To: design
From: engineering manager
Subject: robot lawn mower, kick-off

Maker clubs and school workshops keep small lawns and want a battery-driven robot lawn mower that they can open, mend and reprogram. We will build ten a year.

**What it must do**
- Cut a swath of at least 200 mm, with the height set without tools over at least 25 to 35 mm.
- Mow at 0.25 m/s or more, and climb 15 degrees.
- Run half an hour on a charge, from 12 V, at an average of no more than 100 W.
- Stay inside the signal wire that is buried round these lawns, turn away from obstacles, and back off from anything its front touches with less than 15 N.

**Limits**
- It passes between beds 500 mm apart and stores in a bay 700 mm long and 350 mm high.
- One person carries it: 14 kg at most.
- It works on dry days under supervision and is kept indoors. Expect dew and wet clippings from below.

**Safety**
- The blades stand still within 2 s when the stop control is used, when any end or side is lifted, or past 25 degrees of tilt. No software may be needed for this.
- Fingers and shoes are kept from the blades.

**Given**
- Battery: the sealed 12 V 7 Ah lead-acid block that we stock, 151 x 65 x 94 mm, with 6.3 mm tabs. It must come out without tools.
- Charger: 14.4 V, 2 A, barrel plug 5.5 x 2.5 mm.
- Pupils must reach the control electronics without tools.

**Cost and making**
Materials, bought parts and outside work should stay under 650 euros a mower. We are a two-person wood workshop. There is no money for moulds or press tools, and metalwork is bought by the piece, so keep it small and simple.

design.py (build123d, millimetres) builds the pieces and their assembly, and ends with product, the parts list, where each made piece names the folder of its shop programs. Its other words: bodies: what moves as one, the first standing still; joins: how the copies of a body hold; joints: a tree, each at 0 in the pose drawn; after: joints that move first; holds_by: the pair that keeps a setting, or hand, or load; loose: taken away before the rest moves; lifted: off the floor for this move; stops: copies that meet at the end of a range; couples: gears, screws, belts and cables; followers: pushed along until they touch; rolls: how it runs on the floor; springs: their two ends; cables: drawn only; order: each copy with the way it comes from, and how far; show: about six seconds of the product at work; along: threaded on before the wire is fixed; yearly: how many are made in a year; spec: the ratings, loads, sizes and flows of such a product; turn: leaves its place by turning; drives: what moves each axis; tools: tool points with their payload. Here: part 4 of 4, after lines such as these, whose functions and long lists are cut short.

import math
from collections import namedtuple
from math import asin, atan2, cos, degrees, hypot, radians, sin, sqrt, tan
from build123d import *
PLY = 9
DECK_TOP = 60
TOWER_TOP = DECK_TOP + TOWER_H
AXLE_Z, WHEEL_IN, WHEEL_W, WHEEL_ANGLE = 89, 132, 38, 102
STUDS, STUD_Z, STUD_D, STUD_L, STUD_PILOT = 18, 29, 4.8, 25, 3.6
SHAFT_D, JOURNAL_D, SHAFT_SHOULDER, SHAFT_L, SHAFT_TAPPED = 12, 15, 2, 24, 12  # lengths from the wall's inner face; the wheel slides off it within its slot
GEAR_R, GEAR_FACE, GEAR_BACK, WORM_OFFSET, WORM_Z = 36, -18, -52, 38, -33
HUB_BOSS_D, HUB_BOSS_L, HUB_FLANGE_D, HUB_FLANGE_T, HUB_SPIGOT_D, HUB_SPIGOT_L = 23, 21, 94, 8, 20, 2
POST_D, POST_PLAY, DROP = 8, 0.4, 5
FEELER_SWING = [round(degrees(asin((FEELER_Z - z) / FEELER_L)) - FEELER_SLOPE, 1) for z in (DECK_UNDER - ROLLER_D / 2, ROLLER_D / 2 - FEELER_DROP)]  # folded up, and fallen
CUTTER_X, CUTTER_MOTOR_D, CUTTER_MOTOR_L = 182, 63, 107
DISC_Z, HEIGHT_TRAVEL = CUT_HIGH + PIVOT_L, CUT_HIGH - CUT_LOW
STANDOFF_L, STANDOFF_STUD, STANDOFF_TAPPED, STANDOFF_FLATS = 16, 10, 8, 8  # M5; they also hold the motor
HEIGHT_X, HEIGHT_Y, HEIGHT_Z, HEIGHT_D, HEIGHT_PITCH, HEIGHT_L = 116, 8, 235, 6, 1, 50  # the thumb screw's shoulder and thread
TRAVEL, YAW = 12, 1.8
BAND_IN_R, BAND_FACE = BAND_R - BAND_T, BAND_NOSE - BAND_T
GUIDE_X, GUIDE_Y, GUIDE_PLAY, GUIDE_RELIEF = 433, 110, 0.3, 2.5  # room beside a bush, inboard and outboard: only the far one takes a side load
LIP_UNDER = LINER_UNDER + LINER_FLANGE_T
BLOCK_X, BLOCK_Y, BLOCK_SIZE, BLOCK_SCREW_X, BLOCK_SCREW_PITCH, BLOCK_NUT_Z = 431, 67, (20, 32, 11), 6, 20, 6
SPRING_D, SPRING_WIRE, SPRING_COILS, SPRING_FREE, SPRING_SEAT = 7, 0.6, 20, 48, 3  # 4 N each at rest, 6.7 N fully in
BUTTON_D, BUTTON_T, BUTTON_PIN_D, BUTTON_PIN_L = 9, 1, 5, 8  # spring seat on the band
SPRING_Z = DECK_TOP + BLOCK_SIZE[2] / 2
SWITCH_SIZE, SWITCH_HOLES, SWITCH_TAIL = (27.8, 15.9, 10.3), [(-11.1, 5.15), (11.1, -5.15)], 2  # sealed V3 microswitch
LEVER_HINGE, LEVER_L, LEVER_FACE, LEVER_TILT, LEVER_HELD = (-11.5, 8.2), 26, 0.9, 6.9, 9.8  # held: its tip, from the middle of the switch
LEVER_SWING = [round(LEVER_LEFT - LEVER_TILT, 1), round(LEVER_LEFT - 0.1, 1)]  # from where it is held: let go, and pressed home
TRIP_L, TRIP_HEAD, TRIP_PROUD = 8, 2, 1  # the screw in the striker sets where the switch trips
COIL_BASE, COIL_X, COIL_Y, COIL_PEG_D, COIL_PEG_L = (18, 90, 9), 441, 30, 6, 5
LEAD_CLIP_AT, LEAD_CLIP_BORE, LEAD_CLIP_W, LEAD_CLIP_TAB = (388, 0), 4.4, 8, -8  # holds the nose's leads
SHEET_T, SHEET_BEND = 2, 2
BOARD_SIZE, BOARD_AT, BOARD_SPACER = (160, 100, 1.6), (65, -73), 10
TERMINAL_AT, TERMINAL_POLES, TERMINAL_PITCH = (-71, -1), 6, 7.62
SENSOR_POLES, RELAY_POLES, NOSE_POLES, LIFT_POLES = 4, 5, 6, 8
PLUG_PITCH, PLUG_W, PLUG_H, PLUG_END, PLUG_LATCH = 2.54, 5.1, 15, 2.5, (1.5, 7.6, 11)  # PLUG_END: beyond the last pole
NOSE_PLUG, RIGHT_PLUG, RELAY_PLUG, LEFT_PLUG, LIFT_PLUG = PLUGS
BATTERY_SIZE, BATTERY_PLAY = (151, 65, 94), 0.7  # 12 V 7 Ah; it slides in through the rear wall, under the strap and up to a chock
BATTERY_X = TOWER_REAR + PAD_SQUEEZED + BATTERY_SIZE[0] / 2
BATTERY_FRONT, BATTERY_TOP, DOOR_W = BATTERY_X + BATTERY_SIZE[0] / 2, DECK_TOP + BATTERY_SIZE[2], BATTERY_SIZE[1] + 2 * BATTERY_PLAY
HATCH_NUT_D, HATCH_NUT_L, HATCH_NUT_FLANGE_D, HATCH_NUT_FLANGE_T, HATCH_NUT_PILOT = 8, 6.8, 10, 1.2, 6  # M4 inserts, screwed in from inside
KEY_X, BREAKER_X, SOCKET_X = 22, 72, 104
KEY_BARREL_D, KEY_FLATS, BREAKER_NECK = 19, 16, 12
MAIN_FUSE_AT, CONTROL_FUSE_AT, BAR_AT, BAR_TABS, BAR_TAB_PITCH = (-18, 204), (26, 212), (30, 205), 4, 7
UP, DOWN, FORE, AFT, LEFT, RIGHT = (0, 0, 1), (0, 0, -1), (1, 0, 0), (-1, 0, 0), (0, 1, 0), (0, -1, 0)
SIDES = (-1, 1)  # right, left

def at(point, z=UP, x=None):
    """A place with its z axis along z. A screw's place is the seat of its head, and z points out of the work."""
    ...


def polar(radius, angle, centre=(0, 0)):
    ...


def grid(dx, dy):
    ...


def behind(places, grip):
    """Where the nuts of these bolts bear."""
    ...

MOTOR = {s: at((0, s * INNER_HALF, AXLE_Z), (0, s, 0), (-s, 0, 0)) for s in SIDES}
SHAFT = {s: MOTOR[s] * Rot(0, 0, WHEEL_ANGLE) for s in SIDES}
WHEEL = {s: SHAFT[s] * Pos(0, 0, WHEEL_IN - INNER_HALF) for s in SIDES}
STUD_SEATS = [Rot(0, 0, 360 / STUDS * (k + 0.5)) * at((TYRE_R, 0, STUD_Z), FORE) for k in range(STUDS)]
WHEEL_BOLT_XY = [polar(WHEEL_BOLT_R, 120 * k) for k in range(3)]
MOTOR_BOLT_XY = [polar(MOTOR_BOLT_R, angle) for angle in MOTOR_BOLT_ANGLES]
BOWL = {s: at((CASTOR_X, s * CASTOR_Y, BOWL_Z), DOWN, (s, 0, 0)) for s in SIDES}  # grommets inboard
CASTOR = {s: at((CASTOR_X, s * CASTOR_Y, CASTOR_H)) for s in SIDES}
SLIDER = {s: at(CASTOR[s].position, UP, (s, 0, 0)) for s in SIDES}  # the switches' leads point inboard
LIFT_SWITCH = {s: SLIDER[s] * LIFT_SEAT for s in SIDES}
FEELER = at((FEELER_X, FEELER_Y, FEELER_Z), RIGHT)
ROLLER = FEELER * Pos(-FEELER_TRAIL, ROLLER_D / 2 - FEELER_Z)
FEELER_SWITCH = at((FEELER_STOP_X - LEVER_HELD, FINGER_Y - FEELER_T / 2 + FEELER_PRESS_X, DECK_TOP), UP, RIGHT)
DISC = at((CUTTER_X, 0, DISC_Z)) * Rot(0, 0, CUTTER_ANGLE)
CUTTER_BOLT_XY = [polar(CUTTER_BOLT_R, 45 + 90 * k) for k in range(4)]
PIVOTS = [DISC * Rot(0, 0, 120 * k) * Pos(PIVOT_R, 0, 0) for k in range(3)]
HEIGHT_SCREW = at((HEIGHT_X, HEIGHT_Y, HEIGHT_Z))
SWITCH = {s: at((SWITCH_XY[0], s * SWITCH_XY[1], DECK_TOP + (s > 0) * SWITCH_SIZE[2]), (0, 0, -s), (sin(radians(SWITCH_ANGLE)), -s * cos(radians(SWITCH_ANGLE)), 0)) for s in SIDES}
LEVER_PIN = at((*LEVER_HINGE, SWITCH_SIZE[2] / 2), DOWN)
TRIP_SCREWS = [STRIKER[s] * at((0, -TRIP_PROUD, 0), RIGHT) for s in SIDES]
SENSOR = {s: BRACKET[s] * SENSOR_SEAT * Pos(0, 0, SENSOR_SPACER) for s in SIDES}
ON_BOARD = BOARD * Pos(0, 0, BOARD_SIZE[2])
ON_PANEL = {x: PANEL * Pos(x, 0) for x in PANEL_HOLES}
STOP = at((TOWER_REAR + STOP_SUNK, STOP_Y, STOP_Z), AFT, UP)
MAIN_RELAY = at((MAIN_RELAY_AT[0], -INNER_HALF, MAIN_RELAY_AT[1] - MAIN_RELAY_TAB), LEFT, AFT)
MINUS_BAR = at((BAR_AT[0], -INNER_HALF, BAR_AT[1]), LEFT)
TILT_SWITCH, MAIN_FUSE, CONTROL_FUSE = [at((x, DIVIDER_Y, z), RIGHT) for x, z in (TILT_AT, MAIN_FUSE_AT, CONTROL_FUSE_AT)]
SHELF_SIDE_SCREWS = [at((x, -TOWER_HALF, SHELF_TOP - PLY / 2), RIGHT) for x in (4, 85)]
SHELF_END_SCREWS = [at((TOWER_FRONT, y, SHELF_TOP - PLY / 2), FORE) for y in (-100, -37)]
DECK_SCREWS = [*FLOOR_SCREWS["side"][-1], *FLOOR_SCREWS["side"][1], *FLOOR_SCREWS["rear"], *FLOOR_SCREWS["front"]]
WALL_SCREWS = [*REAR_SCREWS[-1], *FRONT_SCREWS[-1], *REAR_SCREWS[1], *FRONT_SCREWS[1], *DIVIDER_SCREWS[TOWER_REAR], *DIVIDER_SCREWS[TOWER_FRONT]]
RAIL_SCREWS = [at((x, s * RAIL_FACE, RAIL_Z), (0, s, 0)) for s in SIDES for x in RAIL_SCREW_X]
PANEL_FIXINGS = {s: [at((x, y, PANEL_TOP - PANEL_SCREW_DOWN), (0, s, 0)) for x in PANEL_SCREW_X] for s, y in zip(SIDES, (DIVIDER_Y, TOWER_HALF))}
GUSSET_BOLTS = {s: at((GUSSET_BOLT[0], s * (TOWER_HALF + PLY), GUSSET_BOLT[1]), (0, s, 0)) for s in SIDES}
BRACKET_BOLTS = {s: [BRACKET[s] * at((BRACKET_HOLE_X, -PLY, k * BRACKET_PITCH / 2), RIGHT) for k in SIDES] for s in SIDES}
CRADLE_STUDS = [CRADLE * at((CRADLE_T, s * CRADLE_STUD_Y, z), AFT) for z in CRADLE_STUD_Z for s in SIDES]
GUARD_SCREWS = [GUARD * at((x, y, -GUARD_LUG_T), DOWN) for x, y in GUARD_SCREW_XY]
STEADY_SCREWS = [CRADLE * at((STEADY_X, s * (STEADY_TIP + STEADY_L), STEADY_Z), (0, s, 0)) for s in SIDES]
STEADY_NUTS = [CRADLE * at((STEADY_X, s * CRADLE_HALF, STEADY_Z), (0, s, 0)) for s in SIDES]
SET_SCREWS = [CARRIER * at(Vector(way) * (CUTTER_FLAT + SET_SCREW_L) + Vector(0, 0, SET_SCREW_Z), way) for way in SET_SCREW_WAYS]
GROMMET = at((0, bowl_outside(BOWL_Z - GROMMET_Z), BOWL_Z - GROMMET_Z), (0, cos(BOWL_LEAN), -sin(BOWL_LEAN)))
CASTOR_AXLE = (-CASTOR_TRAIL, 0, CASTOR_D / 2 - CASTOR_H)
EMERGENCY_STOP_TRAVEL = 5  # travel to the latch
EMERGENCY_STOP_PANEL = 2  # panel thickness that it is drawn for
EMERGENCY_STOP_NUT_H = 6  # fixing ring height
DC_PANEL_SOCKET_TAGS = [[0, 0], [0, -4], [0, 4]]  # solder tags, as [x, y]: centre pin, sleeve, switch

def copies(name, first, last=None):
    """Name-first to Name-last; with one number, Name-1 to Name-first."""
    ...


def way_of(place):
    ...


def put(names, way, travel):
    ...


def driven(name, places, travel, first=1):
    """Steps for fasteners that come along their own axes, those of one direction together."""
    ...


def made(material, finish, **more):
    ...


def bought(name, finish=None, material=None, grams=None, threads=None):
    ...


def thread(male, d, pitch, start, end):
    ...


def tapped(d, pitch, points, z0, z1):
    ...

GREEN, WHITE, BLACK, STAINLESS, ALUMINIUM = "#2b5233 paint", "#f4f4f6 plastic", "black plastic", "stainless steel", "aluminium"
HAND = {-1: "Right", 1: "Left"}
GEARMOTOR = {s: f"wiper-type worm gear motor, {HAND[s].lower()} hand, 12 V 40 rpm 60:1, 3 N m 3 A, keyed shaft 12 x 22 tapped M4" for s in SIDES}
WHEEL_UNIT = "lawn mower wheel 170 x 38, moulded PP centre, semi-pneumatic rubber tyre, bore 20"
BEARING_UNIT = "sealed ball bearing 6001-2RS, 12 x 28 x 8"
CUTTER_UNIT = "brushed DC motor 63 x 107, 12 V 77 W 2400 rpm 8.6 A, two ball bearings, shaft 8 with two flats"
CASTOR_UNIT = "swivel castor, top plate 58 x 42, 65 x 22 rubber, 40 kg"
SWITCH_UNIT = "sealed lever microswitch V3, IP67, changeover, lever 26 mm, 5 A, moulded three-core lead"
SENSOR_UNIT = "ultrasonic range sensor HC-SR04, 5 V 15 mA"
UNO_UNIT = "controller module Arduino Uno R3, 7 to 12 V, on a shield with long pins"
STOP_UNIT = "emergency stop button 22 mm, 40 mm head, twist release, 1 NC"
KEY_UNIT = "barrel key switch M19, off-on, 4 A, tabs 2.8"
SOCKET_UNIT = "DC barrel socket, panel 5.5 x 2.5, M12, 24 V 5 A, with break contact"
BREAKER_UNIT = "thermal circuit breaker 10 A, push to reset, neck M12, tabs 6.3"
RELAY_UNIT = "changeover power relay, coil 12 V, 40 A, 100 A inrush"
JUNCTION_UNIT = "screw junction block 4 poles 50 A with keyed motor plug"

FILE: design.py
MADE = {
    **{name: made("plywood", GREEN) for name in ("Deck", "Right wall", "Left wall", "Rear wall", "Front wall", "Divider", "Right gusset", "Left gusset", "Fin", "Shelf", "Bumper lip", "Battery chock")},
    "Wheel hub": made("aluminium 6061-T6", ALUMINIUM, threads=tapped(5, 0.8, WHEEL_BOLT_XY, HUB_BOSS_L, HUB_BOSS_L + HUB_FLANGE_T)),
    "Hub cap": made("aluminium 6061-T6", "black anodised aluminium"),
    "Bearing holder": made("aluminium 6061-T6", ALUMINIUM),
    "Bowl": made("stainless steel 304", STAINLESS),
    "Cradle": made("aluminium 5052-H32", ALUMINIUM),
    "Cutter hub": made("aluminium 6061-T6", ALUMINIUM),
    "Cutter disc": made("aluminium 5052-H32", "#696d80 anodised aluminium"),
    "Blade": made("stainless steel 420", STAINLESS),
    "Blade pivot": made("phosphor bronze", "bronze"),
    **{name: made("PA12", BLACK) for name in ("Guard", "Castor slider", "Height slide", "Height hanger", "Feeler arm", "Feeler block", "Feeler roller", "Guide liner")},
    "Post bush": made("PTFE", BLACK),  # the bearing grade with 25% carbon
    "Gib spring": made("stainless steel 304", STAINLESS),
    "Shield": made("aluminium 5052-H32", "#696d80 anodised aluminium"),
    **{name: made("ASA", BLACK) for name in ("Hub sleeve", "Battery strap")},
    "Band": made("ASA", WHITE),
    **{name: made("ASA", WHITE) for name in ("End clip", "Corner clip", "Striker", "Spring button", "Spring block", "Rail block")},
    "Spring": made("stainless steel 304", STAINLESS),
    "Guide bush": made("brass C360", "brass"),
    "Coil base": made("beech", "#dd9448 paint"),
    "Right rail": made("PVC", WHITE),
    "Left rail": made("PVC", WHITE),
    "Sensor bracket": made("aluminium 5052-H32", ALUMINIUM),
    "Control board": made("FR4", "#b09c5c plastic"),
    "Battery pad": made("foam", "black foam"),
    "Switch panel": made("aluminium 5052-H32", ALUMINIUM),
    "Hatch": made("aluminium 5052-H32", GREEN),
}
STANDARD = {
    "WOOD 3x16": ["Chock screw", "Coil screw"], "WOOD 3x25": ["Deck screw", "Fin screw", "Gusset screw"],
    "TAPPING 2.9x6.5": ["Bowl screw"], "TAPPING 2.9x8": ["Divider lug screw", "Lug screw", "Bar screw", "Lead clip screw"], "TAPPING 2.9x9.5": ["Feeler screw", "Guard screw"],
    "TAPPING 2.9x13": ["Hanger screw", "Strap screw"], "TAPPING 2.9x16": ["Switch screw", "Lift switch screw", "Feeler switch screw", "Panel screw"], "TAPPING 2.9x25": ["Rail screw"],
    "ISO7045 M2x8": ["Sensor screw"], "ISO7045 M3x6": ["Board screw"], "ISO7045 M3x14": ["Spacer screw"], "ISO7045 M5x35": ["Post bolt"], "ISO7045 M5x55": ["Long post bolt"],
    "ISO10642 M3x16": ["Bracket bolt"], "ISO10642 M3x20": ["Block bolt"], "ISO10642 M4x8": ["Pivot screw"], "ISO10642 M4x20": ["Relay bolt"], "ISO10642 M5x30": ["Guide bolt"],
    "ISO7380 M3x10": ["Steady screw"], "ISO7380 M4x8": ["Disc screw"], "ISO7380 M4x10": ["Castor screw"], "ISO7380 M4x20": ["Strap bolt"], "ISO7380 M5x8": ["Shield screw"],
    "ISO7380 M6x25": ["Motor bolt"], "ISO4762 M4x30": ["Hub screw"], "ISO4762 M5x70": ["Feeler bolt"], "ISO4026 M4x6": ["Set screw"], "STUD M5x35": ["Cradle stud"], "CLINCH M4": ["Pivot nut"],
    "ISO4032 M3": ["Steady nut"], "ISO4032 M4": ["Castor nut"], "ISO10511 M3": ["Bracket nut", "Block nut"], "ISO10511 M4": ["Gusset nut", "Strap nut", "Relay nut"],
    "ISO7040 M5": ["Post nut", "Cradle nut", "Guide nut", "Feeler nut"], "ISO7040 M6": ["Collar nut"],
    "ISO7089 M3": ["Board washer"], "ISO7089 M4": ["Gusset washer", "Strap washer"], "ISO7089 M5": ["Post washer", "Cradle washer"], "ISO7089 M6": ["Collar washer"],
}
BOUGHT = {
    **{name: bought(size, STAINLESS) for size, names in STANDARD.items() for name in names},
    "Wall screw": bought("WOOD 3x25", GREEN),
    "Shelf screw": bought("WOOD 3x25", GREEN),
    "Gusset bolt": bought("ISO10642 M4x25", GREEN),
    "Wheel bolt": bought("ISO7380 M5x20", "blackened steel"),
    "Tyre": bought(WHEEL_UNIT, "#1d1d21 rubber", "rubber", 200),
    "Wheel centre": bought(WHEEL_UNIT, "#f0a81c plastic", "PP", 100),
    "Stud": bought("flange-head self-tapping screw 4.8 x 25, DIN 968", "zinc steel", "steel", 4.2, [thread(True, STUD_D, -1.6, (0, 0, 0), (0, 0, -STUD_L))]),
    "Bearing outer ring": bought(BEARING_UNIT, "bright steel", "steel", 15),
    "Bearing inner ring": bought(BEARING_UNIT, "bright steel", "steel", 6),
    "Key": bought("parallel key DIN6885 B 4 x 4 x 12, steel C45", "bright steel", "steel C45", 1.5),
    "Guide washer": bought("large or penny washer ISO7093 M5, 15 x 1, zinc steel", "zinc steel", "steel", 1.2),
    "Hub shim": bought("shim ring DIN 988 12 x 18 x 1", "bright steel", "steel", 1.1),
    "Motor sleeve": bought("round spacer M6 x 9, plain, outside 10, zinc steel", "zinc steel", "steel", 3.3),
    "Height screw": bought("knurled thumb screw DIN 464 M6 x 50, with collar, head 24 x 15", STAINLESS, "stainless steel 303", 36, [thread(True, HEIGHT_D, HEIGHT_PITCH, (0, 0, 0), (0, 0, -HEIGHT_L))]),
    "Height nut": bought("INSERT M6x10", "brass"),
    "Hatch screw": bought("knurled thumb screw M4 x 12, with collar, head 16 x 9.5", STAINLESS, "stainless steel 303", 8.7, [thread(True, 4, 0.7, (0, 0, 0), (0, 0, -12))]),

    "Hatch nut": bought("flanged screw-in nut for wood, M4 inside, 8 outside, 8 long", "zinc", "zinc alloy", 0.8,
                        [thread(True, HATCH_NUT_D, -2.5, (0, 0, 0), (0, 0, -HATCH_NUT_L)), *tapped(4, 0.7, [(0, 0)], -HATCH_NUT_L, HATCH_NUT_FLANGE_T)]),
    "Grommet": bought("rubber grommet for a 6 mm hole, 6 x 3, 1 mm panel", "white rubber", "rubber", 0.25),
    "Cable tie": bought("nylon ratchet strap, 4 wide, for a bundle of 6", WHITE, "pa6", 0.3),
    "Trip screw": bought("hexagon-head thread-forming screw for plastics 3 x 8, stainless", STAINLESS, "stainless steel 304", 0.8, [thread(True, 3, -1.1, (0, 0, 0), (0, 0, -TRIP_L))]),
    "Lead clip": bought("nylon P-clip for a bundle of 4", BLACK, "pa6", 0.3),
    "Post": bought("round spacer M5 x 25, plain, outside 8, stainless", STAINLESS, "stainless steel 303", 5.6),
    "Feeler sleeve": bought("round spacer M5 x 50, plain, outside 8, stainless", STAINLESS, "stainless steel 303", 11.2),
    "Standoff": bought("male-female hexagon standoff M5 x 16 + 10, 8 across flats, stainless", STAINLESS, "stainless steel 303", 7.3,
                       [thread(True, 5, 0.8, (0, 0, 0), (0, 0, -STANDOFF_STUD)), *tapped(5, 0.8, [(0, 0)], STANDOFF_L, STANDOFF_L - STANDOFF_TAPPED)]),
    "Board spacer": bought("hexagon spacer M3 x 10, threaded right through, 5.5 across flats, brass", "nickel", "brass", 1.6, tapped(3, 0.5, [(0, 0)], 0, BOARD_SPACER)),
    "Sensor spacer": bought("round spacer M2 x 3, bore 2.2, outside 4, nylon", WHITE, "pa6", 0.05),
    "Board pin": bought("headless nail 1.8 x 35, steel", "bright steel", "steel", 0.7),
    "Sealant": bought("polyurethane sealant, gunned bead", "#7f968e plastic", "polyurethane", 12),
    **{f"{HAND[s]} gearbox": bought(GEARMOTOR[s], ALUMINIUM, "aluminium", 330, tapped(6, 1, MOTOR_BOLT_XY, 0, -16)) for s in SIDES},
    **{f"{HAND[s]} motor": bought(GEARMOTOR[s], "blackened steel", "steel", 560) for s in SIDES},
    **{f"{HAND[s]} shaft": bought(GEARMOTOR[s], "bright steel", "steel", 78, tapped(4, 0.7, [(0, 0)], SHAFT_L, SHAFT_L - SHAFT_TAPPED)) for s in SIDES},
    "Castor plate": bought(CASTOR_UNIT, "zinc steel", "zinc steel", 65),
    "Castor fork": bought(CASTOR_UNIT, "zinc steel", "zinc steel", 110),
    "Castor wheel": bought(CASTOR_UNIT, "grey", "rubber", 55),
    "Cutter motor": bought(CUTTER_UNIT, "black paint", "steel", 950, tapped(5, 0.8, CUTTER_BOLT_XY, 0, 11)),
    "Cutter shaft": bought(CUTTER_UNIT, "bright steel", "steel", 50),
    **{name: bought(SWITCH_UNIT, BLACK, "pbt", 6.1) for name in ("Bumper switch", "Lift switch", "Feeler switch")},
    **{name: bought(SWITCH_UNIT, STAINLESS, "stainless steel 304", 0.62) for name in ("Switch lever", "Lift lever", "Feeler lever")},
    "Pickup coil": bought("boundary-wire pickup coil 100 mH in a rubber boot", "black rubber", "ferrite", 14),
    "Sensor board": bought(SENSOR_UNIT, "#2f6fb5 plastic", "FR4", 4),
    "Transducers": bought(SENSOR_UNIT, ALUMINIUM, "aluminium", 4.5),
    "Sensor mesh": bought(SENSOR_UNIT, BLACK, "pa6", 0.1),
    "Board relay": bought("board relay G2RL-1, changeover 12 A, coil 12 V", WHITE, "pbt", 12),
    "Film capacitor": bought("film capacitor 470 nF 100 V, pitch 15", WHITE, "pbt", 2.5),
    "Terminal block": bought("pluggable terminal block 6 poles 7.62, 12 A", "#4fae82 plastic", "pa6", 16),
    "Board fuse": bought("upright board fuse holder 5 x 20 with fuse 10 A slow", BLACK, "pa6", 5),
    "Controller": bought(UNO_UNIT, WHITE, "FR4", 11),
    "Controller shield": bought(UNO_UNIT, "#d8321e plastic", "FR4", 9),
    "Controller headers": bought(UNO_UNIT, BLACK, "pbt", 14),
    "Push button": bought("tact switch 6 x 6 x 5", BLACK, "pa6", 0.3),
    "Trimmer": bought("trimmer 3296W 10k", "#3a62c4 plastic", "pbt", 0.8),
    **{name: bought(f"shrouded keyed header with latched crimp plug, {poles} poles {PLUG_PITCH}, 3 A", BLACK, "pa6", poles / 5)
       for name, poles in (("Sensor plug", SENSOR_POLES), ("Signal plug", RELAY_POLES), ("Nose plug", NOSE_POLES), ("Lift plug", LIFT_POLES))},
    "Battery": bought("sealed lead-acid battery 12 V 7 Ah, 151 x 65 x 94, tabs 6.3", "#26282b plastic", "ABS", 2200),
    "Stop body": bought(STOP_UNIT, "yellow plastic", "pa6", 14, [thread(True, 22, 1.5, (0, 0, -13), (0, 0, -0.5))]),
    "Stop head": bought(STOP_UNIT, "red plastic", "pa6", 14),
    "Stop nut": bought(STOP_UNIT, "grey plastic", "pa6", 4, [thread(False, 22, 1.5, (0, 0, -EMERGENCY_STOP_PANEL - EMERGENCY_STOP_NUT_H), (0, 0, -EMERGENCY_STOP_PANEL))]),
    "Stop contacts": bought(STOP_UNIT, "grey plastic", "pa6", 17),
    "Key switch body": bought(KEY_UNIT, "chrome", "zinc alloy", 26, [thread(True, KEY_BARREL_D, 1, (0, 0, -24), (0, 0, 0))]),
    "Key switch lock": bought(KEY_UNIT, "chrome", "zinc alloy", 16),
    "Key switch nut": bought(KEY_UNIT, "nickel", "brass", 3.5, [thread(False, KEY_BARREL_D, 1, (0, 0, 0), (0, 0, 3))]),
    "Charge socket": bought(SOCKET_UNIT, BLACK, "pa6, glass-filled", 2, [thread(True, 12, 1, (0, 0, -14), (0, 0, 0))]),
    "Charge socket tags": bought(SOCKET_UNIT, "nickel", "brass, nickel-plated", 0.55),
    "Charge socket nut": bought(SOCKET_UNIT, "nickel", "brass, nickel-plated", 2, [thread(False, 12, 1, (0, 0, -6.3), (0, 0, -2))]),
    "Socket cap": bought("rubber dust cap for a DC socket 5.5 x 2.5", "black rubber", "rubber", 0.7),
    "Cutter breaker": bought(BREAKER_UNIT, BLACK, "pa6", 16, [thread(True, BREAKER_NECK, 1, (0, 0, -SHEET_T), (0, 0, 7))]),
    "Breaker nut": bought(BREAKER_UNIT, "nickel", "brass", 1.2, [thread(False, BREAKER_NECK, 1, (0, 0, 0), (0, 0, 2.5))]),
    "Main fuse": bought("mini blade fuse holder with fuse 25 A", BLACK, "pa6", 6),
    "Main relay": bought("automotive relay, coil 12 V, make contact 40 A, 100 A inrush", BLACK, "pa6", 34),
    "Minus bar": bought("tab strip, 4 tabs 6.3 on one bar, 40 A", BLACK, "pa6", 9),
    "Control fuse": bought("mini blade fuse holder with fuse 3 A", BLACK, "pa6", 6),
    "Tilt switch": bought("potted tilt switch, oil-damped, opens at 20 degrees after 0.2 s, 1 A", BLACK, "pa6", 9),
    "Cutter relay": bought(RELAY_UNIT, "#dcdad6 plastic", "pa6", 32),
    "Relay cap": bought(RELAY_UNIT, BLACK, "pa6", 2),
    "Junction block": bought(JUNCTION_UNIT, "#4fae82 plastic", "pa6", 14),
    "Motor plug": bought(JUNCTION_UNIT, "#e0402c plastic", "pa6", 3),
    "Brake resistor": bought("aluminium-clad resistor 0.1 ohm 25 W", "brass", "aluminium", 14),
}


def drive_groups(s):
    """A wheel on its hub and a bearing in its holder, built on the bench."""
    k, hand, out, inward = (s + 3) // 2, HAND[s], (0, s, 0), (0, -s, 0)
    wheel = [{"put": [f"Wheel centre-{k}", f"Tyre-{k}"]}, *driven("Stud", [WHEEL[s] * seat for seat in STUD_SEATS], 30, STUDS * (k - 1) + 1),
             put(f"Wheel hub-{k}", inward, 45), put(copies("Wheel bolt", 3 * k - 2, 3 * k), out, 25)]
    holder = [{"put": [f"Bearing holder-{k}"]}, put([f"Bearing outer ring-{k}", f"Bearing inner ring-{k}"], inward, 15)]
    return [{"group": f"{hand} wheel", "steps": wheel}, {"group": f"{hand} bearing", "steps": holder}]


def drive_steps(s):
    """The gearmotor goes down into the finished tower, the wheel up into its slot; both come out the same way."""
    k, hand, out, across = (s + 3) // 2, HAND[s], (0, s, 0), {-1: 66, 1: -103}[s]
    return [{"put": [f"{hand} gearbox-1", f"{hand} motor-1", f"{hand} shaft-1"], "path": [[0, 0, 8], [0, across, 0], [0, 0, 205]]},
            put(copies("Motor sleeve", 3 * k - 2, 3 * k), out, 12), put(f"@{hand} bearing", out, 25), put(copies("Motor bolt", 3 * k - 2, 3 * k), out, 30), put(f"Hub shim-{k}", out, 16),
            {"put": [f"Key-{k}"], "path": [[3 * v for v in way_of(SHAFT[s] * at((0, 0, 0), FORE))], [0, s * 15, 0]]},
            {"put": [f"@{hand} wheel"], "path": [[0, s * 13.3, 0], [0, 0, -150]]}, put(f"Hub cap-{k}", out, 20), put(f"Hub screw-{k}", out, 45)]


def castor_groups(s):
    """A castor and its switch on their slider, and that in its bowl."""
    k, front = (s + 3) // 2, way_of(LIFT_SWITCH[s])
    four = {name: copies(name, 4 * k - 3, 4 * k) for name in ("Post bush", "Castor nut", "Castor screw", "Post", "Post washer", "Post nut")}
    slider = [{"put": [f"Castor slider-{k}"]}, put(four["Post bush"], UP, 25), put(four["Castor nut"], UP, 10),
              put([f"Castor plate-{k}", f"Castor fork-{k}", f"Castor wheel-{k}"], DOWN, 20), put(four["Castor screw"], DOWN, 20),
              put([f"Lift switch-{k}", f"Lift lever-{k}"], front, 10), put(copies("Lift switch screw", 2 * k - 1, 2 * k), front, 20)]
    bowl = [{"put": [f"Bowl-{k}"]}, put(f"Grommet-{k}", way_of(BOWL[s] * GROMMET), 6), put(four["Post"], DOWN, 55), put(f"@slider {k}", DOWN, 55), put(four["Post washer"], DOWN, 30),
            put(copies("Post bolt", 3 * k - 2, 3 * k) + [f"Long post bolt-{k}"], DOWN, 80), put(four["Post nut"], UP, 35)]
    return [{"group": f"slider {k}", "steps": slider}, {"group": f"castor {k}", "steps": bowl}]


def sensor_group(s):
    k, front = (s + 3) // 2, way_of(SENSOR[s])
    return {"group": f"sensor {k}", "steps": [
        {"put": [f"Sensor bracket-{k}"]}, put(copies("Sensor spacer", 4 * k - 3, 4 * k), front, 10),
        put([f"Sensor board-{k}", f"Transducers-{k}", *copies("Sensor mesh", 2 * k - 1, 2 * k)], front, 15), put(copies("Sensor screw", 4 * k - 3, 4 * k), front, 25)]}


ON_THE_BOARD = [*copies("Board relay", 5), *copies("Film capacitor", 3), "Terminal block-1", "Board fuse-1", *copies("Push button", 3), "Trimmer-1",
                *copies("Sensor plug", 2), "Signal plug-1", "Nose plug-1", "Lift plug-1"]
ON_THE_BAND = [*copies("End clip", 2), *copies("Corner clip", 2), *copies("Striker", 2), *copies("Spring button", 2)]
ORDER = [
    *drive_groups(-1), *drive_groups(1), *castor_groups(-1), *castor_groups(1), sensor_group(-1), sensor_group(1),
    {"group": "cutter motor", "steps": [
        {"put": ["Cradle-1"]}, put(copies("Cradle stud", 4), FORE, 40), put(["Cutter motor-1", "Cutter shaft-1"], UP, 130), put(copies("Standoff", 4), DOWN, 30),
        *driven("Steady nut", STEADY_NUTS, 10), *driven("Steady screw", STEADY_SCREWS, 15), put("Cutter hub-1", DOWN, 25), *driven("Set screw", SET_SCREWS, 20)]},
    {"group": "disc", "steps": [
        {"put": ["Cutter disc-1"]}, put(copies("Pivot nut", 3), UP, 10), put(copies("Blade", 3), DOWN, 10), put(copies("Blade pivot", 3), DOWN, 10), put(copies("Pivot screw", 3), DOWN, 15)]},
    {"group": "feeler block", "steps": [{"put": ["Feeler block-1"]}, put("Feeler sleeve-1", LEFT, 55)]},
    {"group": "feeler roller", "steps": [{"put": ["Feeler roller-1"]}, put("Feeler sleeve-2", LEFT, 55)]},
    {"group": "feeler", "steps": [
        {"put": ["Feeler arm-1"]}, put("@feeler block", UP, 40), put("@feeler roller", AFT, 35), put(copies("Feeler bolt", 2), RIGHT, 75), put(copies("Feeler nut", 2), LEFT, 15)]},
    {"group": "height slide", "steps": [{"put": ["Height slide-1"]}, put("Height nut-1", UP, 15)]},
    {"group": "height screw", "steps": [{"put": ["Height hanger-1"]}, put("Height screw-1", UP, 55), put("Collar washer-1", DOWN, 45), put("Collar nut-1", DOWN, 45)]},
    {"group": "bumper", "steps": [{"put": ["Bumper lip-1"]}, put(copies("Guide liner", 2), DOWN, 15), put("Band-1", FORE, 160), put(ON_THE_BAND, UP, 20), *driven("Trip screw", TRIP_SCREWS, 12)]},
    {"group": "rear wall", "steps": [
        {"put": ["Rear wall-1"]}, put(copies("Hatch nut", 2), FORE, 12), put(["Stop body-1", "Stop head-1"], AFT, 25), put("Stop nut-1", FORE, 15), put("Stop contacts-1", FORE, 15)]},
    {"group": "hatch", "steps": [{"put": ["Hatch-1"]}, put("Battery pad-1", FORE, 10)]},
    {"group": "right wall", "steps": [
        {"put": ["Right wall-1"]}, put(["Main relay-1", "Minus bar-1"], LEFT, 10), put(copies("Bar screw", 2), LEFT, 20), put("Relay bolt-1", RIGHT, 25), put("Relay nut-1", LEFT, 15)]},
    {"group": "panel", "steps": [
        {"put": ["Switch panel-1"]}, put(["Key switch body-1", "Key switch lock-1"], UP, 45), put(["Charge socket-1", "Charge socket tags-1"], UP, 25),
        put(["Key switch nut-1", "Charge socket nut-1"], DOWN, 45), put("Cutter breaker-1", DOWN, 25), put("Breaker nut-1", UP, 15), put("Socket cap-1", UP, 10)]},
    {"group": "board", "steps": [{"put": ["Control board-1"]}, put(ON_THE_BOARD, UP, 15), put(["Controller shield-1", "Controller headers-1", "Controller-1"], UP, 30)]},
    {"group": "shelf", "steps": [
        {"put": ["Shelf-1"]}, put(copies("Board spacer", 5), UP, 15), put(copies("Board washer", 5), DOWN, 10), put(copies("Spacer screw", 5), DOWN, 20)]},

    {"put": ["Deck-1"]}, put("Battery chock-1", UP, 15), put(copies("Chock screw", 2), UP, 20), put(["Feeler switch-1", "Feeler lever-1"], UP, 15), put(copies("Feeler switch screw", 2), UP, 20),
    put("@rear wall", UP, 20), put("Front wall-1", UP, 20), put("@right wall", UP, 210), put("Left wall-1", UP, 210), put("Divider-1", UP, 100),
    *driven("Deck screw", DECK_SCREWS, 30), *driven("Wall screw", WALL_SCREWS, 30), *drive_steps(1), *drive_steps(-1),
    put(["Right gusset-1", "Left gusset-1"], UP, 210), put(copies("Gusset screw", 4), DOWN, 30),
    *driven("Gusset bolt", GUSSET_BOLTS.values(), 30), *driven("Gusset washer", behind(GUSSET_BOLTS.values(), 0), 15), *driven("Gusset nut", behind(GUSSET_BOLTS.values(), 0), 15),
    {"put": ["@cutter motor"], "path": [[34, 0, 0], [0, 0, 230]]}, {"put": ["@height slide"], "path": [[-34, 0, 0], [0, 0, 180]]},
    put(copies("Gib spring", 4), AFT, 20), put(copies("Cradle washer", 4), AFT, 15), put(copies("Cradle nut", 4), AFT, 15),
    put("@castor 1", DOWN, 85), put("@castor 2", DOWN, 85), put(copies("Bowl screw", 8), DOWN, 15),
    {"put": copies("Sealant", 2), "in_place": "poured"},  # gunned from a cartridge
    {"put": ["Fin-1"], "path": [[0, 0, 210]]}, {"put": copies("Fin screw", 2), "path": [[-60, 0, 0], [0, 0, 80]]}, put("Fin screw-3", DOWN, 30),
    put("Hub sleeve-1", DOWN, 30), put("Shield-1", DOWN, 40), put(copies("Shield screw", 4), DOWN, 30),
    put("Guard-1", DOWN, 60), put(copies("Guard screw", len(GUARD_SCREWS)), DOWN, 50), put("@feeler", DOWN, 40), put(copies("Feeler screw", 4), DOWN, 30),
    put("@height screw", UP, 75), put(copies("Hanger screw", 4), AFT, 20),
    put(["Cutter relay-1", "Relay cap-1"], FORE, 30), put(["Junction block-1", "Motor plug-1"], FORE, 30), put("Brake resistor-1", FORE, 20), put(copies("Lug screw", 5), FORE, 30),
    put("@sensor 1", FORE, 70), put("@sensor 2", FORE, 70),
    *driven("Bracket bolt", BRACKET_BOLTS[-1] + BRACKET_BOLTS[1], 20), *driven("Bracket nut", behind(BRACKET_BOLTS[-1] + BRACKET_BOLTS[1], 0), 8),
    put(copies("Spring block", 2), UP, 15), put(copies("Block nut", 4), UP, 10), put(copies("Block bolt", 4), DOWN, 25), put(copies("Spring", 2), FORE, 25),
    put("Lead clip-1", UP, 10), put("Lead clip screw-1", UP, 15), put(copies("Guide washer", 2), DOWN, 10),
    put("@bumper", FORE, 160), put(copies("Guide bolt", 2), UP, 35), put(copies("Guide bush", 2), DOWN, 25), put(copies("Guide nut", 2), DOWN, 15),
    put(["Bumper switch-1", "Switch lever-1"], UP, 15), put(["Bumper switch-2", "Switch lever-2"], UP, 15), put(copies("Switch screw", 4), UP, 20),
    put("Coil base-1", UP, 20), put("Coil screw-1", UP, 20), put("Pickup coil-1", UP, 15),
    *driven("Rail block", RAIL_SCREWS, 15), put("Right rail-1", RIGHT, 25), put("Left rail-1", LEFT, 25), *driven("Rail screw", RAIL_SCREWS, 30),
    put("Battery strap-1", UP, 210), put("Strap screw-1", RIGHT, 15), put("Strap bolt-1", UP, 25), put("Strap washer-1", DOWN, 12), put("Strap nut-1", DOWN, 12),
    put("@panel", UP, 120), *driven("Panel screw", PANEL_FIXINGS[-1] + PANEL_FIXINGS[1], 20),
    put(["Tilt switch-1", "Main fuse-1", "Control fuse-1"], RIGHT, 10), put(copies("Divider lug screw", 6), RIGHT, 20),
    put("@shelf", UP, 30), *driven("Shelf screw", SHELF_SIDE_SCREWS + SHELF_END_SCREWS, 30), put(copies("Board pin", 3), UP, 40),
    put("@board", UP, 30), put(copies("Board screw", 5), UP, 30), {"put": ["Cable tie-1"], "in_place": "tied"},
    put("@disc", DOWN, 60), put(copies("Disc screw", 3), DOWN, 45),
    put("Battery-1", AFT, 160), put("@hatch", AFT, 15), put(copies("Hatch screw", 2), AFT, 15),
]


def wheel_body(k, hand):
    return [f"{hand} shaft-1", *[f"{name}-{k}" for name in ("Bearing inner ring", "Hub shim", "Key", "Wheel hub", "Hub cap", "Hub screw", "Wheel centre", "Tyre")],
            *copies("Stud", STUDS * (k - 1) + 1, STUDS * k), *copies("Wheel bolt", 3 * k - 2, 3 * k)]


def drop_body(k):
    return [f"Castor slider-{k}", f"Castor plate-{k}", f"Lift switch-{k}", *copies("Lift switch screw", 2 * k - 1, 2 * k),
            *copies("Castor screw", 4 * k - 3, 4 * k), *copies("Castor nut", 4 * k - 3, 4 * k), *copies("Post bush", 4 * k - 3, 4 * k)]


def hinge(name, on, place, **more):
    return {"name": name, "type": "hinge", "on": on, "moves": name, "at": list(place.position), "axis": way_of(place), **more}


def spot(place, x, y, z):
    return tuple((place * Pos(x, y, z)).position)


def lead(d, finish, *points, ends_on="frame"):
    """A cable that runs through these points of the frame; its last may lie on another body."""
    way = [Vector(p) for p in points]
    runs = [(b - a).normalized() for a, b in zip(way, way[1:])]
    heads = [(a + b).normalized() for a, b in zip(runs, runs[1:])]
    heads = [(3 * runs[0] - heads[0]).normalized(), *heads, (3 * runs[-1] - heads[-1]).normalized()]
    bodies = ["frame"] * (len(way) - 1) + [ends_on]
    return {"d": d, "finish": f"{finish} plastic", "through": [[body, [round(v, 1) for v in p], [round(v, 3) for v in h]] for body, p, h in zip(bodies, way, heads)]}


def pole(plug, number=None):
    """Where a core enters this plug, whose poles count from the left; a whole cable enters at its middle."""
    (x, y), middle = plug.centre, (plug.poles + 1) / 2
    return spot(ON_BOARD, x, y + (middle - (number or middle)) * PLUG_PITCH, PLUG_H)


def nose_lead(strand, number, finish, *points):
    """One of the six strands that run to the nose as a twisted bundle, and its own way from there."""
    bundle = [(x, y + a, z + b) for k, (x, y, z) in enumerate(NOSE_RUN) for a, b in [polar(THIN_D, 60 * strand + 90 * k)]]
    x, y, z = pole(NOSE_PLUG, number)
    return lead(THIN_D, finish, (x, y, z), (x + 2, y, z + 6), *bundle, *points)


def bumper_lead(s, strand, number, finish, *points):
    """A strand that goes on over the striker to the tail of a bumper switch."""
    lift = 0.7 if strand < 3 else -0.7
    return nose_lead(strand, number, finish, *[(x, s * y, z + lift) for x, y, z in [*points, *SWITCH_RUN]])


def riser(number, finish, *points):
    """A core that comes up beside the shelf to this pole of the relays' plug."""
    x, y, z = pole(RELAY_PLUG, number)
    shift = 2 * (number - 1)
    return lead(CONTROL_D, finish, *points, (69 + shift, -16, 218), (68 + shift, -15, 255), (68 + shift, -24, 279), (71 + shift, -38, 288), (x - 1, y + 3, z + 8), (x, y, z))


def lift_lead(s, side, *points):
    """From the board down the fin's left face, and through a grommet to the switch on a castor's slider."""
    x, y, z = pole(LIFT_PLUG, 4 if s > 0 else 7)  # the middle one of its three poles
    down = [(px, py + 1.3 * s, pz) if pz > TOWER_TOP else (px, py, pz + 1.8 * s) for px, py, pz in LIFT_RUN]
    through = [spot(BOWL[s] * GROMMET, 0, 0, depth) for depth in (8, 0, -7)]
    inside = [spot(SLIDER[s], *point) for point in ((12, -43, -5), (29, -36, -1), (37, -26, 0))]
    return lead(SIGNAL_D, "dark green", (x, y, z), *down, *points, *through, *inside, spot(LIFT_SWITCH[s], *SWITCH_END), ends_on=f"{side} drop")


# Terminals
POLE = [spot(ON_BOARD, TERMINAL_AT[0] - 17, TERMINAL_AT[1] + (k - 2.5) * TERMINAL_PITCH, 5) for k in range(TERMINAL_POLES)]
MINUS, PLUS = [(BATTERY_X + 22 - BATTERY_SIZE[0] / 2, s * 22, BATTERY_TOP + 3.6) for s in SIDES]
FUSE_IN, FUSE_OUT, CONTROL_IN, CONTROL_OUT = [spot(holder, 0, s * 7, 9) for holder in (MAIN_FUSE, CONTROL_FUSE) for s in SIDES]
KEY_OUT, KEY_IN = [spot(ON_PANEL[KEY_X], 0, s * 4, -38) for s in SIDES]
STOP_OUT, STOP_IN = [spot(STOP, 0, s * 14, -39) for s in SIDES]
BREAKER_IN, BREAKER_OUT = [spot(ON_PANEL[BREAKER_X], s * 4, -19.5, -23) for s in SIDES]
CHARGE_PLUS, CHARGE_MINUS, CHARGE_BREAK = [spot(ON_PANEL[SOCKET_X], x, y, -18.5) for x, y in DC_PANEL_SOCKET_TAGS]
TILT_OUT, TILT_IN = [spot(TILT_SWITCH, s * 5, 0, 12) for s in SIDES]
BAR = [spot(MINUS_BAR, (k - (BAR_TABS - 1) / 2) * BAR_TAB_PITCH, 0, 17) for k in range(BAR_TABS)]
COIL_IN, CONTACT_OUT, COIL_OUT, CONTACT_IN = [spot(MAIN_RELAY, x, y, 36) for x, y in grid(17, 17)]
MOTOR_POLE = {s: [spot(MOTOR[s], -s * x, 18, GEAR_BACK - 3) for x in (-5, 5)] for s in SIDES}
SENSOR_PLUG = {s: spot(SENSOR[s], 22, 0, 2.9) for s in SIDES}
SWITCH_END = (-SWITCH_SIZE[0] / 2 - SWITCH_TAIL, 0, SWITCH_SIZE[2] / 2)
FEELER_END = spot(FEELER_SWITCH, *SWITCH_END)
FEELER_RUN = [(52, 42, 130), (52, 47, 100), (51, 62, 82), (44, 76, 71), (36, 74, 66)]  # between the battery and the left motor
SWITCH_RUN = [(411, 86, 74), (412, 108, 72), (414, 121, 68), (419, 129, 66), (425.5, 130, 65), spot(SWITCH[1], *SWITCH_END)]  # on the left
COIL_END = {s: (COIL_X + 2 * s, COIL_Y, DECK_TOP + COIL_BASE[2] + 25) for s in SIDES}
LIFT_RUN = [(82, -74, 287), (94, -65, 290), (114, -48, 289), (131, -24, 282), (142, 0, 270), (151, 8, 253), (168, 6.2, 231), (205, 6.2, 200), (250, 6.2, 163), (295, 6.2, 123), (325, 6.5, 92)]
NOSE_RUN = [(92, -109, 286), (115, -110, 281), (145, -110, 274), (166, -100, 261), (181, -78, 240), (208, -42, 213), (243, -8, 199), (263, 0, 180), (285, -4, 162),
            (312, -10, 137), (330, -12, 105), (348, -14, 77), (368, -5, 66), (*LEAD_CLIP_AT, DECK_TOP + 1 + LEAD_CLIP_BORE / 2), (402, 2, 64)]
POWER_D, MOTOR_D, CONTROL_D, THIN_D, SIGNAL_D, CUTTER_D = 3.4, 2.8, 1.8, 1.2, 2.6, 6  # cores of 2.5, 1.5, 0.5 and 0.25 mm2; 4 x 0.14; 2 x 1.5, thin-walled

# Rails:  12 V battery rail: lead-acid battery 7 Ah, main fuse 25 A; every return ends on the minus bar.
#         12 V stop loop: control fuse 3 A, key switch, stop button. It feeds the coils of main relay and cutter relay (0.15 A each), so that key and button cut all drives and brake the cutter.
#             The charge socket (14.4 V, 2 A) hangs between control fuse and key; a plug in it opens the main relay's return, so that the mower cannot start.
#         12 V switched rail: main relay 40 A, 100 A inrush. The start button pulls it in and the controller (pin A5, plug J4) holds it, until the battery has sunk to 10.8 V.
#         12 V blade loop: from the stop loop through the damped tilt switch, the feeler's switch and either castor's lift switch, in series (plug J6), to the cutter relay's coil (plug J4).
#             The blades are braked without software when the nose is lifted (both castors drop), when the tail, the tower or one side is (the feeler falls, at 3 to 6 degrees), or past 20 degrees.
#             Pin A4 reads the loop, and sees one castor drop: the rigid deck lets that happen in a rut, but after a second the controller opens K5. It stays on through a knock.
#         12 V board rail: terminal J1, poles 4 (plus) and 3 (minus), board fuse 10 A slow.   5 V rail: the controller's regulator, 0.1 A, for the range sensors and the coil's amplifier.
# Loads:  right wheel motor, 3 A rated: relays K1 and K2 (12 A; pins D8, D9), poles 6 and 5, red pair; at rest they short the motor, which brakes it. Transistor Q8 in their return (pin D5)
#             ramps it and sets its speed. Shunt R11 (pin A2) holds it to 6 A, the peak torque, and shows a blocked wheel.
#         left wheel motor, the same: relays K3 and K4 (pins D10, D11), poles 2 and 1, white pair, Q9 (pin D6), R12 (pin A3).
#         cutter motor, 8.6 A rated (under 45 A for 0.2 s as it starts, while the wheels stand): thermal breaker 10 A, which opens in seconds at 20 A; cutter relay 40 A, 100 A inrush;
#             junction block 50 A; black two-core cable. The relay's rest contact lays the brake resistor across the motor, which stops the blades within 2 s.
#         cutter relay's coil: plus from the blade loop, minus through relay K5 (pin D12), plug J4, white pair.
#         range sensors: plugs J3 and J5, trigger on pin D13, echoes on D4 and D7, four-core leads.
#         bumper switches and pickup coil: plug J2, pins D2, D3 and A0, three pairs twisted together; a knock or a broken wire opens the contact. Pin A1 reads the battery's voltage.
# Plugs:  J3 and J5 have 4 poles (5 V, trigger, echo, ground), J4 has 5, J2 has 6 (a pair for each bumper switch and for the coil),
#         and J6 has 8 (a pair for the tilt and feeler switches, three cores for each castor's switch).
CABLES = [
    # battery, fuses, main relay and minus bar
    lead(POWER_D, "red", PLUS, (-30, 22, 160), (-21, 25, 172), (-18, 28, 186), FUSE_IN),
    lead(POWER_D, "red", FUSE_OUT, (-18, 25, 221), (-14, 10, 227), (8, -14, 221), (50, -32, 207), (72, -56, 191), CONTACT_IN),
    lead(POWER_D, "black", MINUS, (-28, -23, 160), (-10, -36, 174), (18, -60, 195), (26, -81, 204), BAR[1]),
    lead(CONTROL_D, "red", FUSE_OUT, (-13, 28, 218), (-2, 27, 214), (6, 26, 200), (19, 27, 195), CONTROL_IN),
    lead(CONTROL_D, "red", CHARGE_PLUS, (103, 82, 168), (92, 98, 163), (60, 109, 160), (38, 109, 153), (27, 100, 146), (23, 88, 148), KEY_IN),
    lead(CONTROL_D, "black", CHARGE_MINUS, (104, 73, 168), (101, 58, 164), (98, 36, 164), (92, 8, 163), (72, -30, 176), (48, -56, 194), (35, -80, 204), BAR[2]),
    # stop loop
    lead(CONTROL_D, "white", CONTROL_OUT, (22, 28, 230), (2, 27, 242), (-14, 29, 254), (-21, 41, 262), (-31, 62, 266), (-41, 82, 273), (-48, 94, 283), (-41, 101, 287), (-34, 101, 273), (-31, 100, 254),
         (-38, 100, 228), (-48, 102, 208), (-50.5, 104, 190), (-49, 105, 165), (-36, 105, 150), (-4, 98, 145), (16, 88, 147), KEY_IN),
    lead(CONTROL_D, "white", KEY_OUT, (19, 76, 149), (6, 82, 151), (-6, 100, 159), (-16, 111, 169), (-20, 108, 176), STOP_IN),
    lead(CONTROL_D, "white", STOP_OUT, (-20, 59, 175), (-19, 51, 167), (-16, 40, 163), (-8, 22, 163), (10, 8, 164), (44, -10, 164), (84, -35, 165), (95, -65, 173), COIL_IN),
    riser(3, "white", COIL_IN, (95, -66, 177), (88, -46, 187), (77, -24, 200)),
    riser(2, "red", COIL_OUT, (78, -67, 176), (76, -47, 186), (73, -25, 200)),
    riser(1, "white", CHARGE_BREAK, (106, 86, 168), (112, 75, 164), (110, 52, 164), (105, 34, 165), (92, 12, 178), (75, -8, 196)),
    # blade loop
    lead(THIN_D, "white", TILT_IN, (74, 16, 203), (66, 0, 222), (63, -14, 250), (63, -24, 279), (68, -46, 290), (76, -62, 286), pole(LIFT_PLUG, 1)),
    lead(THIN_D, "red", TILT_OUT, (64, 18, 197), (60, 19, 180), (54, 34, 161), *FEELER_RUN, FEELER_END),
    lead(THIN_D, "red", pole(LIFT_PLUG, 2), (75, -65, 287), (66, -47, 290), (61, -24, 279), (61, -14, 250), (61, -2, 222), (58, 8, 194), (55, 19, 176), (52, 34, 160),
         *[(x - 1.5, y, z) for x, y, z in FEELER_RUN], FEELER_END),
    lift_lead(-1, "right", (346, 9, 69), (356, 5, 63), (358, -8, 62), (352, -22, 66), (346, -31, 78)),
    lift_lead(1, "left", (338, 12, 78), (344, 24, 77)),
    # board supply
    lead(POWER_D, "red", POLE[2], (-36, -78, 269), (-52, -79, 272), (-64, -88, 269), (-59, -99, 264), (-43, -101, 253), (-23, -92, 231), (20, -70, 215), (66, -54, 198), (86, -56, 191), (94, -67, 191), CONTACT_OUT),
    lead(POWER_D, "white", POLE[3], (-36, -70, 269), (-52, -71, 274), (-70, -77, 274), (-80, -91, 269), (-71, -105, 265), (-50, -108, 262), (-30, -107, 254), (-25, -104, 232), (-20, -90, 210),
         (-4, -76, 203), (14, -82, 204), BAR[0]),
    # wheel motors
    lead(MOTOR_D, "red", POLE[0], (-33, -93, 266), (-41, -90, 254), (-36, -80, 215), (-10, -63, 150), MOTOR_POLE[-1][0]),
    lead(MOTOR_D, "red", POLE[1], (-35, -85, 266), (-45, -80, 254), (-38, -70, 215), (-2, -60, 150), MOTOR_POLE[-1][1]),
    lead(MOTOR_D, "white", POLE[5], (-33, -54, 270), (-37, -46, 279), (-28, -33, 285), (-10, -18, 285), (25, 17, 280), (42, 45, 268), (57, 57, 268), (66, 58.4, 268), (75, 57, 268), (90, 45, 268), (89, 15, 267), (73, -3, 257),
         (42, 1, 231), (12, 8, 200), (5, 20, 173), (4, 38, 162), (5, 51, 150), (5, 59, 125), MOTOR_POLE[1][1]),
    lead(MOTOR_D, "white", POLE[4], (-35, -62, 270), (-41, -52, 281), (-31, -37, 288), (-10, -22, 288), (29, 14, 283), (47, 44, 270), (58, 54, 268), (66, 55.6, 268), (74, 54, 268), (87, 44, 268), (86, 16, 267), (71, 1, 258),
         (40, 4, 232), (6, 9, 202), (-3, 20, 173), (-4, 38, 162), (-5, 51, 150), (-5, 59, 125), MOTOR_POLE[1][0]),
    # cutter
    lead(POWER_D, "red", CONTACT_OUT, (98, -62, 191), (92, -30, 179), (75, 10, 168), (68, 36, 163), (68, 52, 166), BREAKER_IN),
    lead(POWER_D, "red", BREAKER_OUT, (76, 52, 166), (78, 38, 163), (83, 20, 172), (90, -2, 203), (92, -14, 238), (99, -15, 266), (122, -15, 288), (149, -18, 297), (167, -21, 284), (167, -24, 259), (162, -25, 234)),
    lead(POWER_D, "red", BAR[3], (41, -80, 204), (50, -45, 198), (80, -9, 222), (96, -10, 264), (122, -11, 287), (149, -14, 296), (167, -17, 283), (167, -18, 259), (162, -17, 234)),
    lead(POWER_D, "black", (152, -30, 220), (152, -49, 217), (152, -68, 218)),
    lead(POWER_D, "black", (159, -30, 220), (159, -49, 216), (159, -68, 216)),
    lead(MOTOR_D, "black", (158, -88, 204), (156, -88, 165), (155, -88, 127.5)),
    lead(MOTOR_D, "black", (155, -72, 127.5), (154, -66, 160), (154, -36, 195), (156, -26, 214)),
    lead(CUTTER_D, "black", (174, -21, 224), (210, -21, 222), (244, -19, 204), (261, -16, 175), (253, -16, 153), (231, -16, 154), (219, -18, 175), (207, -20, 195), (187, -20, 203), (171, -19, 192),
         (168, -17, 176), ends_on="cradle"),
    lead(CONTROL_D, "white", pole(RELAY_PLUG, 5), (84, -57, 286), (114, -41, 282), (140, -35, 273), (152, -44, 258), (152, -62, 244), (150, -72, 230)),
    lead(CONTROL_D, "white", pole(RELAY_PLUG, 4), (84, -55, 287), (114, -40, 284), (141, -34, 275), (154, -44, 259), (155, -61, 244), (156, -71, 230)),
    # range sensors
    lead(SIGNAL_D, "pink", pole(RIGHT_PLUG), (82, -93, 287), (95, -92, 289), (120, -93, 284), (138, -97, 279), (151, -101, 265), (159, -104, 248), (170, -103, 222), (177, -86, 202), (183, -69, 194), (194, -63, 192), (201, -70, 192), SENSOR_PLUG[-1]),
    lead(SIGNAL_D, "pink", pole(LEFT_PLUG), (82, -36, 287), (95, -34, 289), (116, -30, 281), (135, -22, 273), (149, 0, 264), (159, 32, 238), (181, 52, 208), (199, 66, 195), SENSOR_PLUG[1]),
    # nose
    bumper_lead(-1, 0, 4, "white", (416, 10, 63), (421, 38, 63), (416, 64, 67)),
    bumper_lead(-1, 3, 3, "green", (415, 11, 64), (420, 38, 63), (416, 64, 67)),
    bumper_lead(1, 1, 2, "red", (411, 12, 64), (409, 34, 65), (407, 60, 71)),
    bumper_lead(1, 4, 1, "red", (410, 11, 65), (409, 34, 65), (407, 60, 71)),
    nose_lead(2, 6, "pink", (413, 14, 66), (412, 40, 70), (419, 60, 80), (433, 60, 90), (438, 45, 99), (439, 34, 100), COIL_END[-1]),
    nose_lead(5, 5, "pink", (414, 14, 65), (413, 40, 69), (420, 61, 79), (435, 61, 90), (442, 45, 99), (443, 34, 100), COIL_END[1]),
]

PAIRS = ((1, -1, "right"), (2, 1, "left"))
product = {
    "name": "Plywood robot lawn mower",
    "yearly": 10,

    "pieces": {**{name: {"folder": name.lower().replace(" ", "_"), **piece} for name, piece in MADE.items()}, **BOUGHT},
    "bodies": {
        "frame": ["Deck-1"],
        **{f"{side} wheel": wheel_body(k, HAND[s]) for k, s, side in PAIRS},
        **{f"{side} drop": drop_body(k) for k, s, side in PAIRS},
        **{f"{side} lift lever": [f"Lift lever-{k}"] for k, s, side in PAIRS},
        **{f"{side} swivel": [f"Castor fork-{k}"] for k, s, side in PAIRS},
        **{f"{side} castor": [f"Castor wheel-{k}"] for k, s, side in PAIRS},
        **{f"{side} lever": [f"Switch lever-{k}"] for k, s, side in PAIRS},
        "feeler": ["Feeler arm-1", *copies("Feeler sleeve", 2), *copies("Feeler bolt", 2), *copies("Feeler nut", 2)],
        "feeler roller": ["Feeler roller-1"],
        "feeler lever": ["Feeler lever-1"],
        "height knob": ["Height screw-1", "Collar washer-1", "Collar nut-1"],
        "cradle": ["Cradle-1", *copies("Cradle stud", 4), "Height slide-1", "Height nut-1", *copies("Gib spring", 4), *copies("Cradle washer", 4), *copies("Cradle nut", 4),
                   "Cutter motor-1", *copies("Standoff", 4), *copies("Steady screw", 2), *copies("Steady nut", 2),
                   "Shield-1", *copies("Shield screw", 4), "Hub sleeve-1"],
        "cutter": ["Cutter shaft-1", "Cutter hub-1", "Cutter disc-1", *copies("Set screw", 2), *copies("Disc screw", 3), *copies("Blade pivot", 3), *copies("Pivot screw", 3), *copies("Pivot nut", 3)],
        **{f"blade {k}": [f"Blade-{k}"] for k in (1, 2, 3)},
        "bumper": ["Bumper lip-1", *copies("Guide liner", 2), "Band-1", *ON_THE_BAND, *copies("Trip screw", 2)],
        "stop button": ["Stop head-1"],
        "key": ["Key switch lock-1"],
        "socket cap": ["Socket cap-1"],
    },
    "joins": [
        *[[f"Sealant-{k}", other, "glue"] for k in (1, 2) for other in (f"Bowl-{k}", "Deck-1")],
        *[[stud, "Cradle-1", "press"] for stud in copies("Cradle stud", 4)],
        *[[clinch, "Cutter disc-1", "press"] for clinch in copies("Pivot nut", 3)],  # self-clinching
        *[[part, "Band-1", "glue"] for part in ["Bumper lip-1", *ON_THE_BAND]],
        *[[liner, "Bumper lip-1", "glue"] for liner in copies("Guide liner", 2)],
        *[[part, "Control board-1", "solder"] for part in [*ON_THE_BOARD, "Controller shield-1"]],
        *[["Controller headers-1", other, "solder"] for other in ("Controller shield-1", "Controller-1")],
        ["Motor plug-1", "Junction block-1", "press"],  # a latched plug that comes out by hand
        ["Pickup coil-1", "Coil base-1", "glue"], ["Battery pad-1", "Hatch-1", "glue"],
        ["Height nut-1", "Height slide-1", "press"],
        *[[bush, f"Castor slider-{k}", "press"] for k in (1, 2) for bush in copies("Post bush", 4 * k - 3, 4 * k)],
    ],
    "joints": [
        *[hinge(f"{side} wheel", "frame", at((0, s * (WHEEL_IN + WHEEL_W / 2), AXLE_Z), LEFT)) for k, s, side in PAIRS],
        hinge("height knob", "frame", HEIGHT_SCREW, range=[0, 360 * HEIGHT_TRAVEL / HEIGHT_PITCH]),
        {"name": "cutting height", "type": "slide", "on": "frame", "moves": "cradle", "at": list(CRADLE_STUDS[0].position), "axis": DOWN, "range": [0, HEIGHT_TRAVEL]},
        hinge("cutter", "cradle", DISC),
        *[hinge(f"blade {k}", "cutter", pivot) for k, pivot in enumerate(PIVOTS, 1)],
        *[{"name": f"{side} drop", "type": "slide", "on": "frame", "moves": f"{side} drop", "at": list(CASTOR[s].position), "axis": DOWN, "range": [0, DROP], "holds_by": "load", "lifted": True}
          for k, s, side in PAIRS],
        *[hinge(f"{side} lift lever", f"{side} drop", LIFT_SWITCH[s] * LEVER_PIN, range=LEVER_SWING) for k, s, side in PAIRS],
        *[hinge(f"{side} swivel", f"{side} drop", CASTOR[s]) for k, s, side in PAIRS],
        *[hinge(f"{side} castor", f"{side} swivel", CASTOR[s] * at(CASTOR_AXLE, LEFT)) for k, s, side in PAIRS],
        hinge("feeler", "frame", FEELER, range=FEELER_SWING, holds_by="load", lifted=True),
        hinge("feeler roller", "feeler", ROLLER),
        hinge("feeler lever", "frame", FEELER_SWITCH * LEVER_PIN, range=[0, round(LEVER_TILT - 0.1, 1)]),
        {"name": "bumper", "type": "turn-slide", "on": "frame", "moves": "bumper", "at": [GUIDE_X, 0, LIP_UNDER + PLY / 2], "axis": AFT, "about": UP, "range": {"slide": [0, TRAVEL], "turn": [-YAW, YAW]},
         "after": {"bumper.slide": TRAVEL / 2}},
        *[hinge(f"{side} lever", "frame", SWITCH[s] * LEVER_PIN, range=LEVER_SWING) for k, s, side in PAIRS],
        # The stop button latches, and its head is twisted to release it
        {"name": "stop button", "type": "slide", "on": "frame", "moves": "stop button", "at": list(STOP.position), "axis": FORE, "range": [0, EMERGENCY_STOP_TRAVEL]},
        {"name": "socket cap", "type": "slide", "on": "frame", "moves": "socket cap", "at": list(ON_PANEL[SOCKET_X].position), "axis": UP, "range": [0, 10], "loose": True},
        hinge("key", "frame", ON_PANEL[KEY_X], range=[-90, 0]),
    ],
    "stops": [*[{"joint": "bumper.slide", "at": end, "between": ["Guide liner-1", "Guide bush-1"]} for end in (0, TRAVEL)],
              *[{"joint": "feeler", "at": end, "between": [part, "Deck-1"]} for end, part in zip(FEELER_SWING, ("Feeler roller-1", "Feeler arm-1"))],
              *[{"joint": "cutting height", "at": end, "between": ["Height slide-1", "Front wall-1"]} for end in (0, HEIGHT_TRAVEL)],
              *[{"joint": f"{side} drop", "at": end, "between": [f"Castor slider-{k}", other]} for k, s, side in PAIRS for end, other in ((0, f"Bowl-{k}"), (DROP, f"Post washer-{4 * k}"))]],
    "couples": [{"follows": "cutting height", "drive": "height knob", "ratio": HEIGHT_PITCH / 360, "between": ["Height nut-1", "Height screw-1"]}],
    "followers": [*[{"joint": f"{side} lever", "between": [f"Switch lever-{k}", f"Trip screw-{k}"], "toward": -1} for k, s, side in PAIRS],
                  *[{"joint": f"{side} lift lever", "between": [f"Lift lever-{k}", f"Bowl-{k}"], "toward": -1} for k, s, side in PAIRS],
                  {"joint": "feeler lever", "between": ["Feeler lever-1", "Feeler arm-1"], "toward": -1}],
    "springs": [{"copy": f"Spring-{k}", "from": ["frame", [BLOCK_X + SPRING_SEAT, s * BLOCK_Y, SPRING_Z]], "to": ["bumper", [BAND_FACE - BUTTON_T, s * BLOCK_Y, SPRING_Z]]} for k, s, side in PAIRS],
    "drives": [  # the wheels' speed is that at full voltage; the controller mows at three quarters of it
        *[{"joint": f"{side} wheel", "by": [f"{HAND[s]} gearbox-1", f"{HAND[s]} shaft-1"], "rated": 3, "peak": 6, "speed": 240} for k, s, side in PAIRS],
        {"joint": "cutter", "by": ["Cutter motor-1", "Cutter shaft-1"], "rated": 0.3, "peak": 0.6, "speed": 14400},
    ],
    "tools": [{"on": "Cutter disc-1", "at": [CUTTER_X, 0, DISC_Z], "payload_kg": 0}],
    "rolls": {"along": FORE, "wheels": [*[[f"{side} wheel", f"Tyre-{k}", *copies("Stud", STUDS * (k - 1) + 1, STUDS * k)] for k, s, side in PAIRS],
                                        *[[f"{side} castor", f"Castor wheel-{k}"] for k, s, side in PAIRS], ["feeler roller", "Feeler roller-1"]]},
    "cables": CABLES,
    "order": ORDER,
    "show": [
        {"move": {"height knob": 3600}, "seconds": 1},
        {"move": {"cutter": 720}, "seconds": 0.5},
        {"move": {"roll": 500, "cutter": 3600}, "seconds": 1.8, "steady": True},
        {"move": {"bumper.slide": TRAVEL, "cutter": 4320}, "seconds": 0.4},
        {"move": {"bumper.slide": 0, "right swivel": 180, "left swivel": -180, "cutter": 5040}, "seconds": 0.6},
        {"move": {"roll": 200, "cutter": 6840}, "seconds": 1.1, "steady": True},
        {"move": {"right swivel": 0, "left swivel": 0, "cutter": 7560}, "seconds": 0.5},
        {"move": {"roll": 520, "cutter": 9360}, "seconds": 1.1, "steady": True},
    ],
    # Mowing a kept lawn takes 7.2 A on average: cutter 4.3 A (half its rating), wheels 2 x 1.2 A, coils and controller 0.5 A. At that rate the 7 Ah battery gives 3.8 Ah: 32 minutes.
    "spec": {"grams": 11100, "size": [603, 418, None], "volts": 12, "watts": 86, "run_hours": 0.5},
}
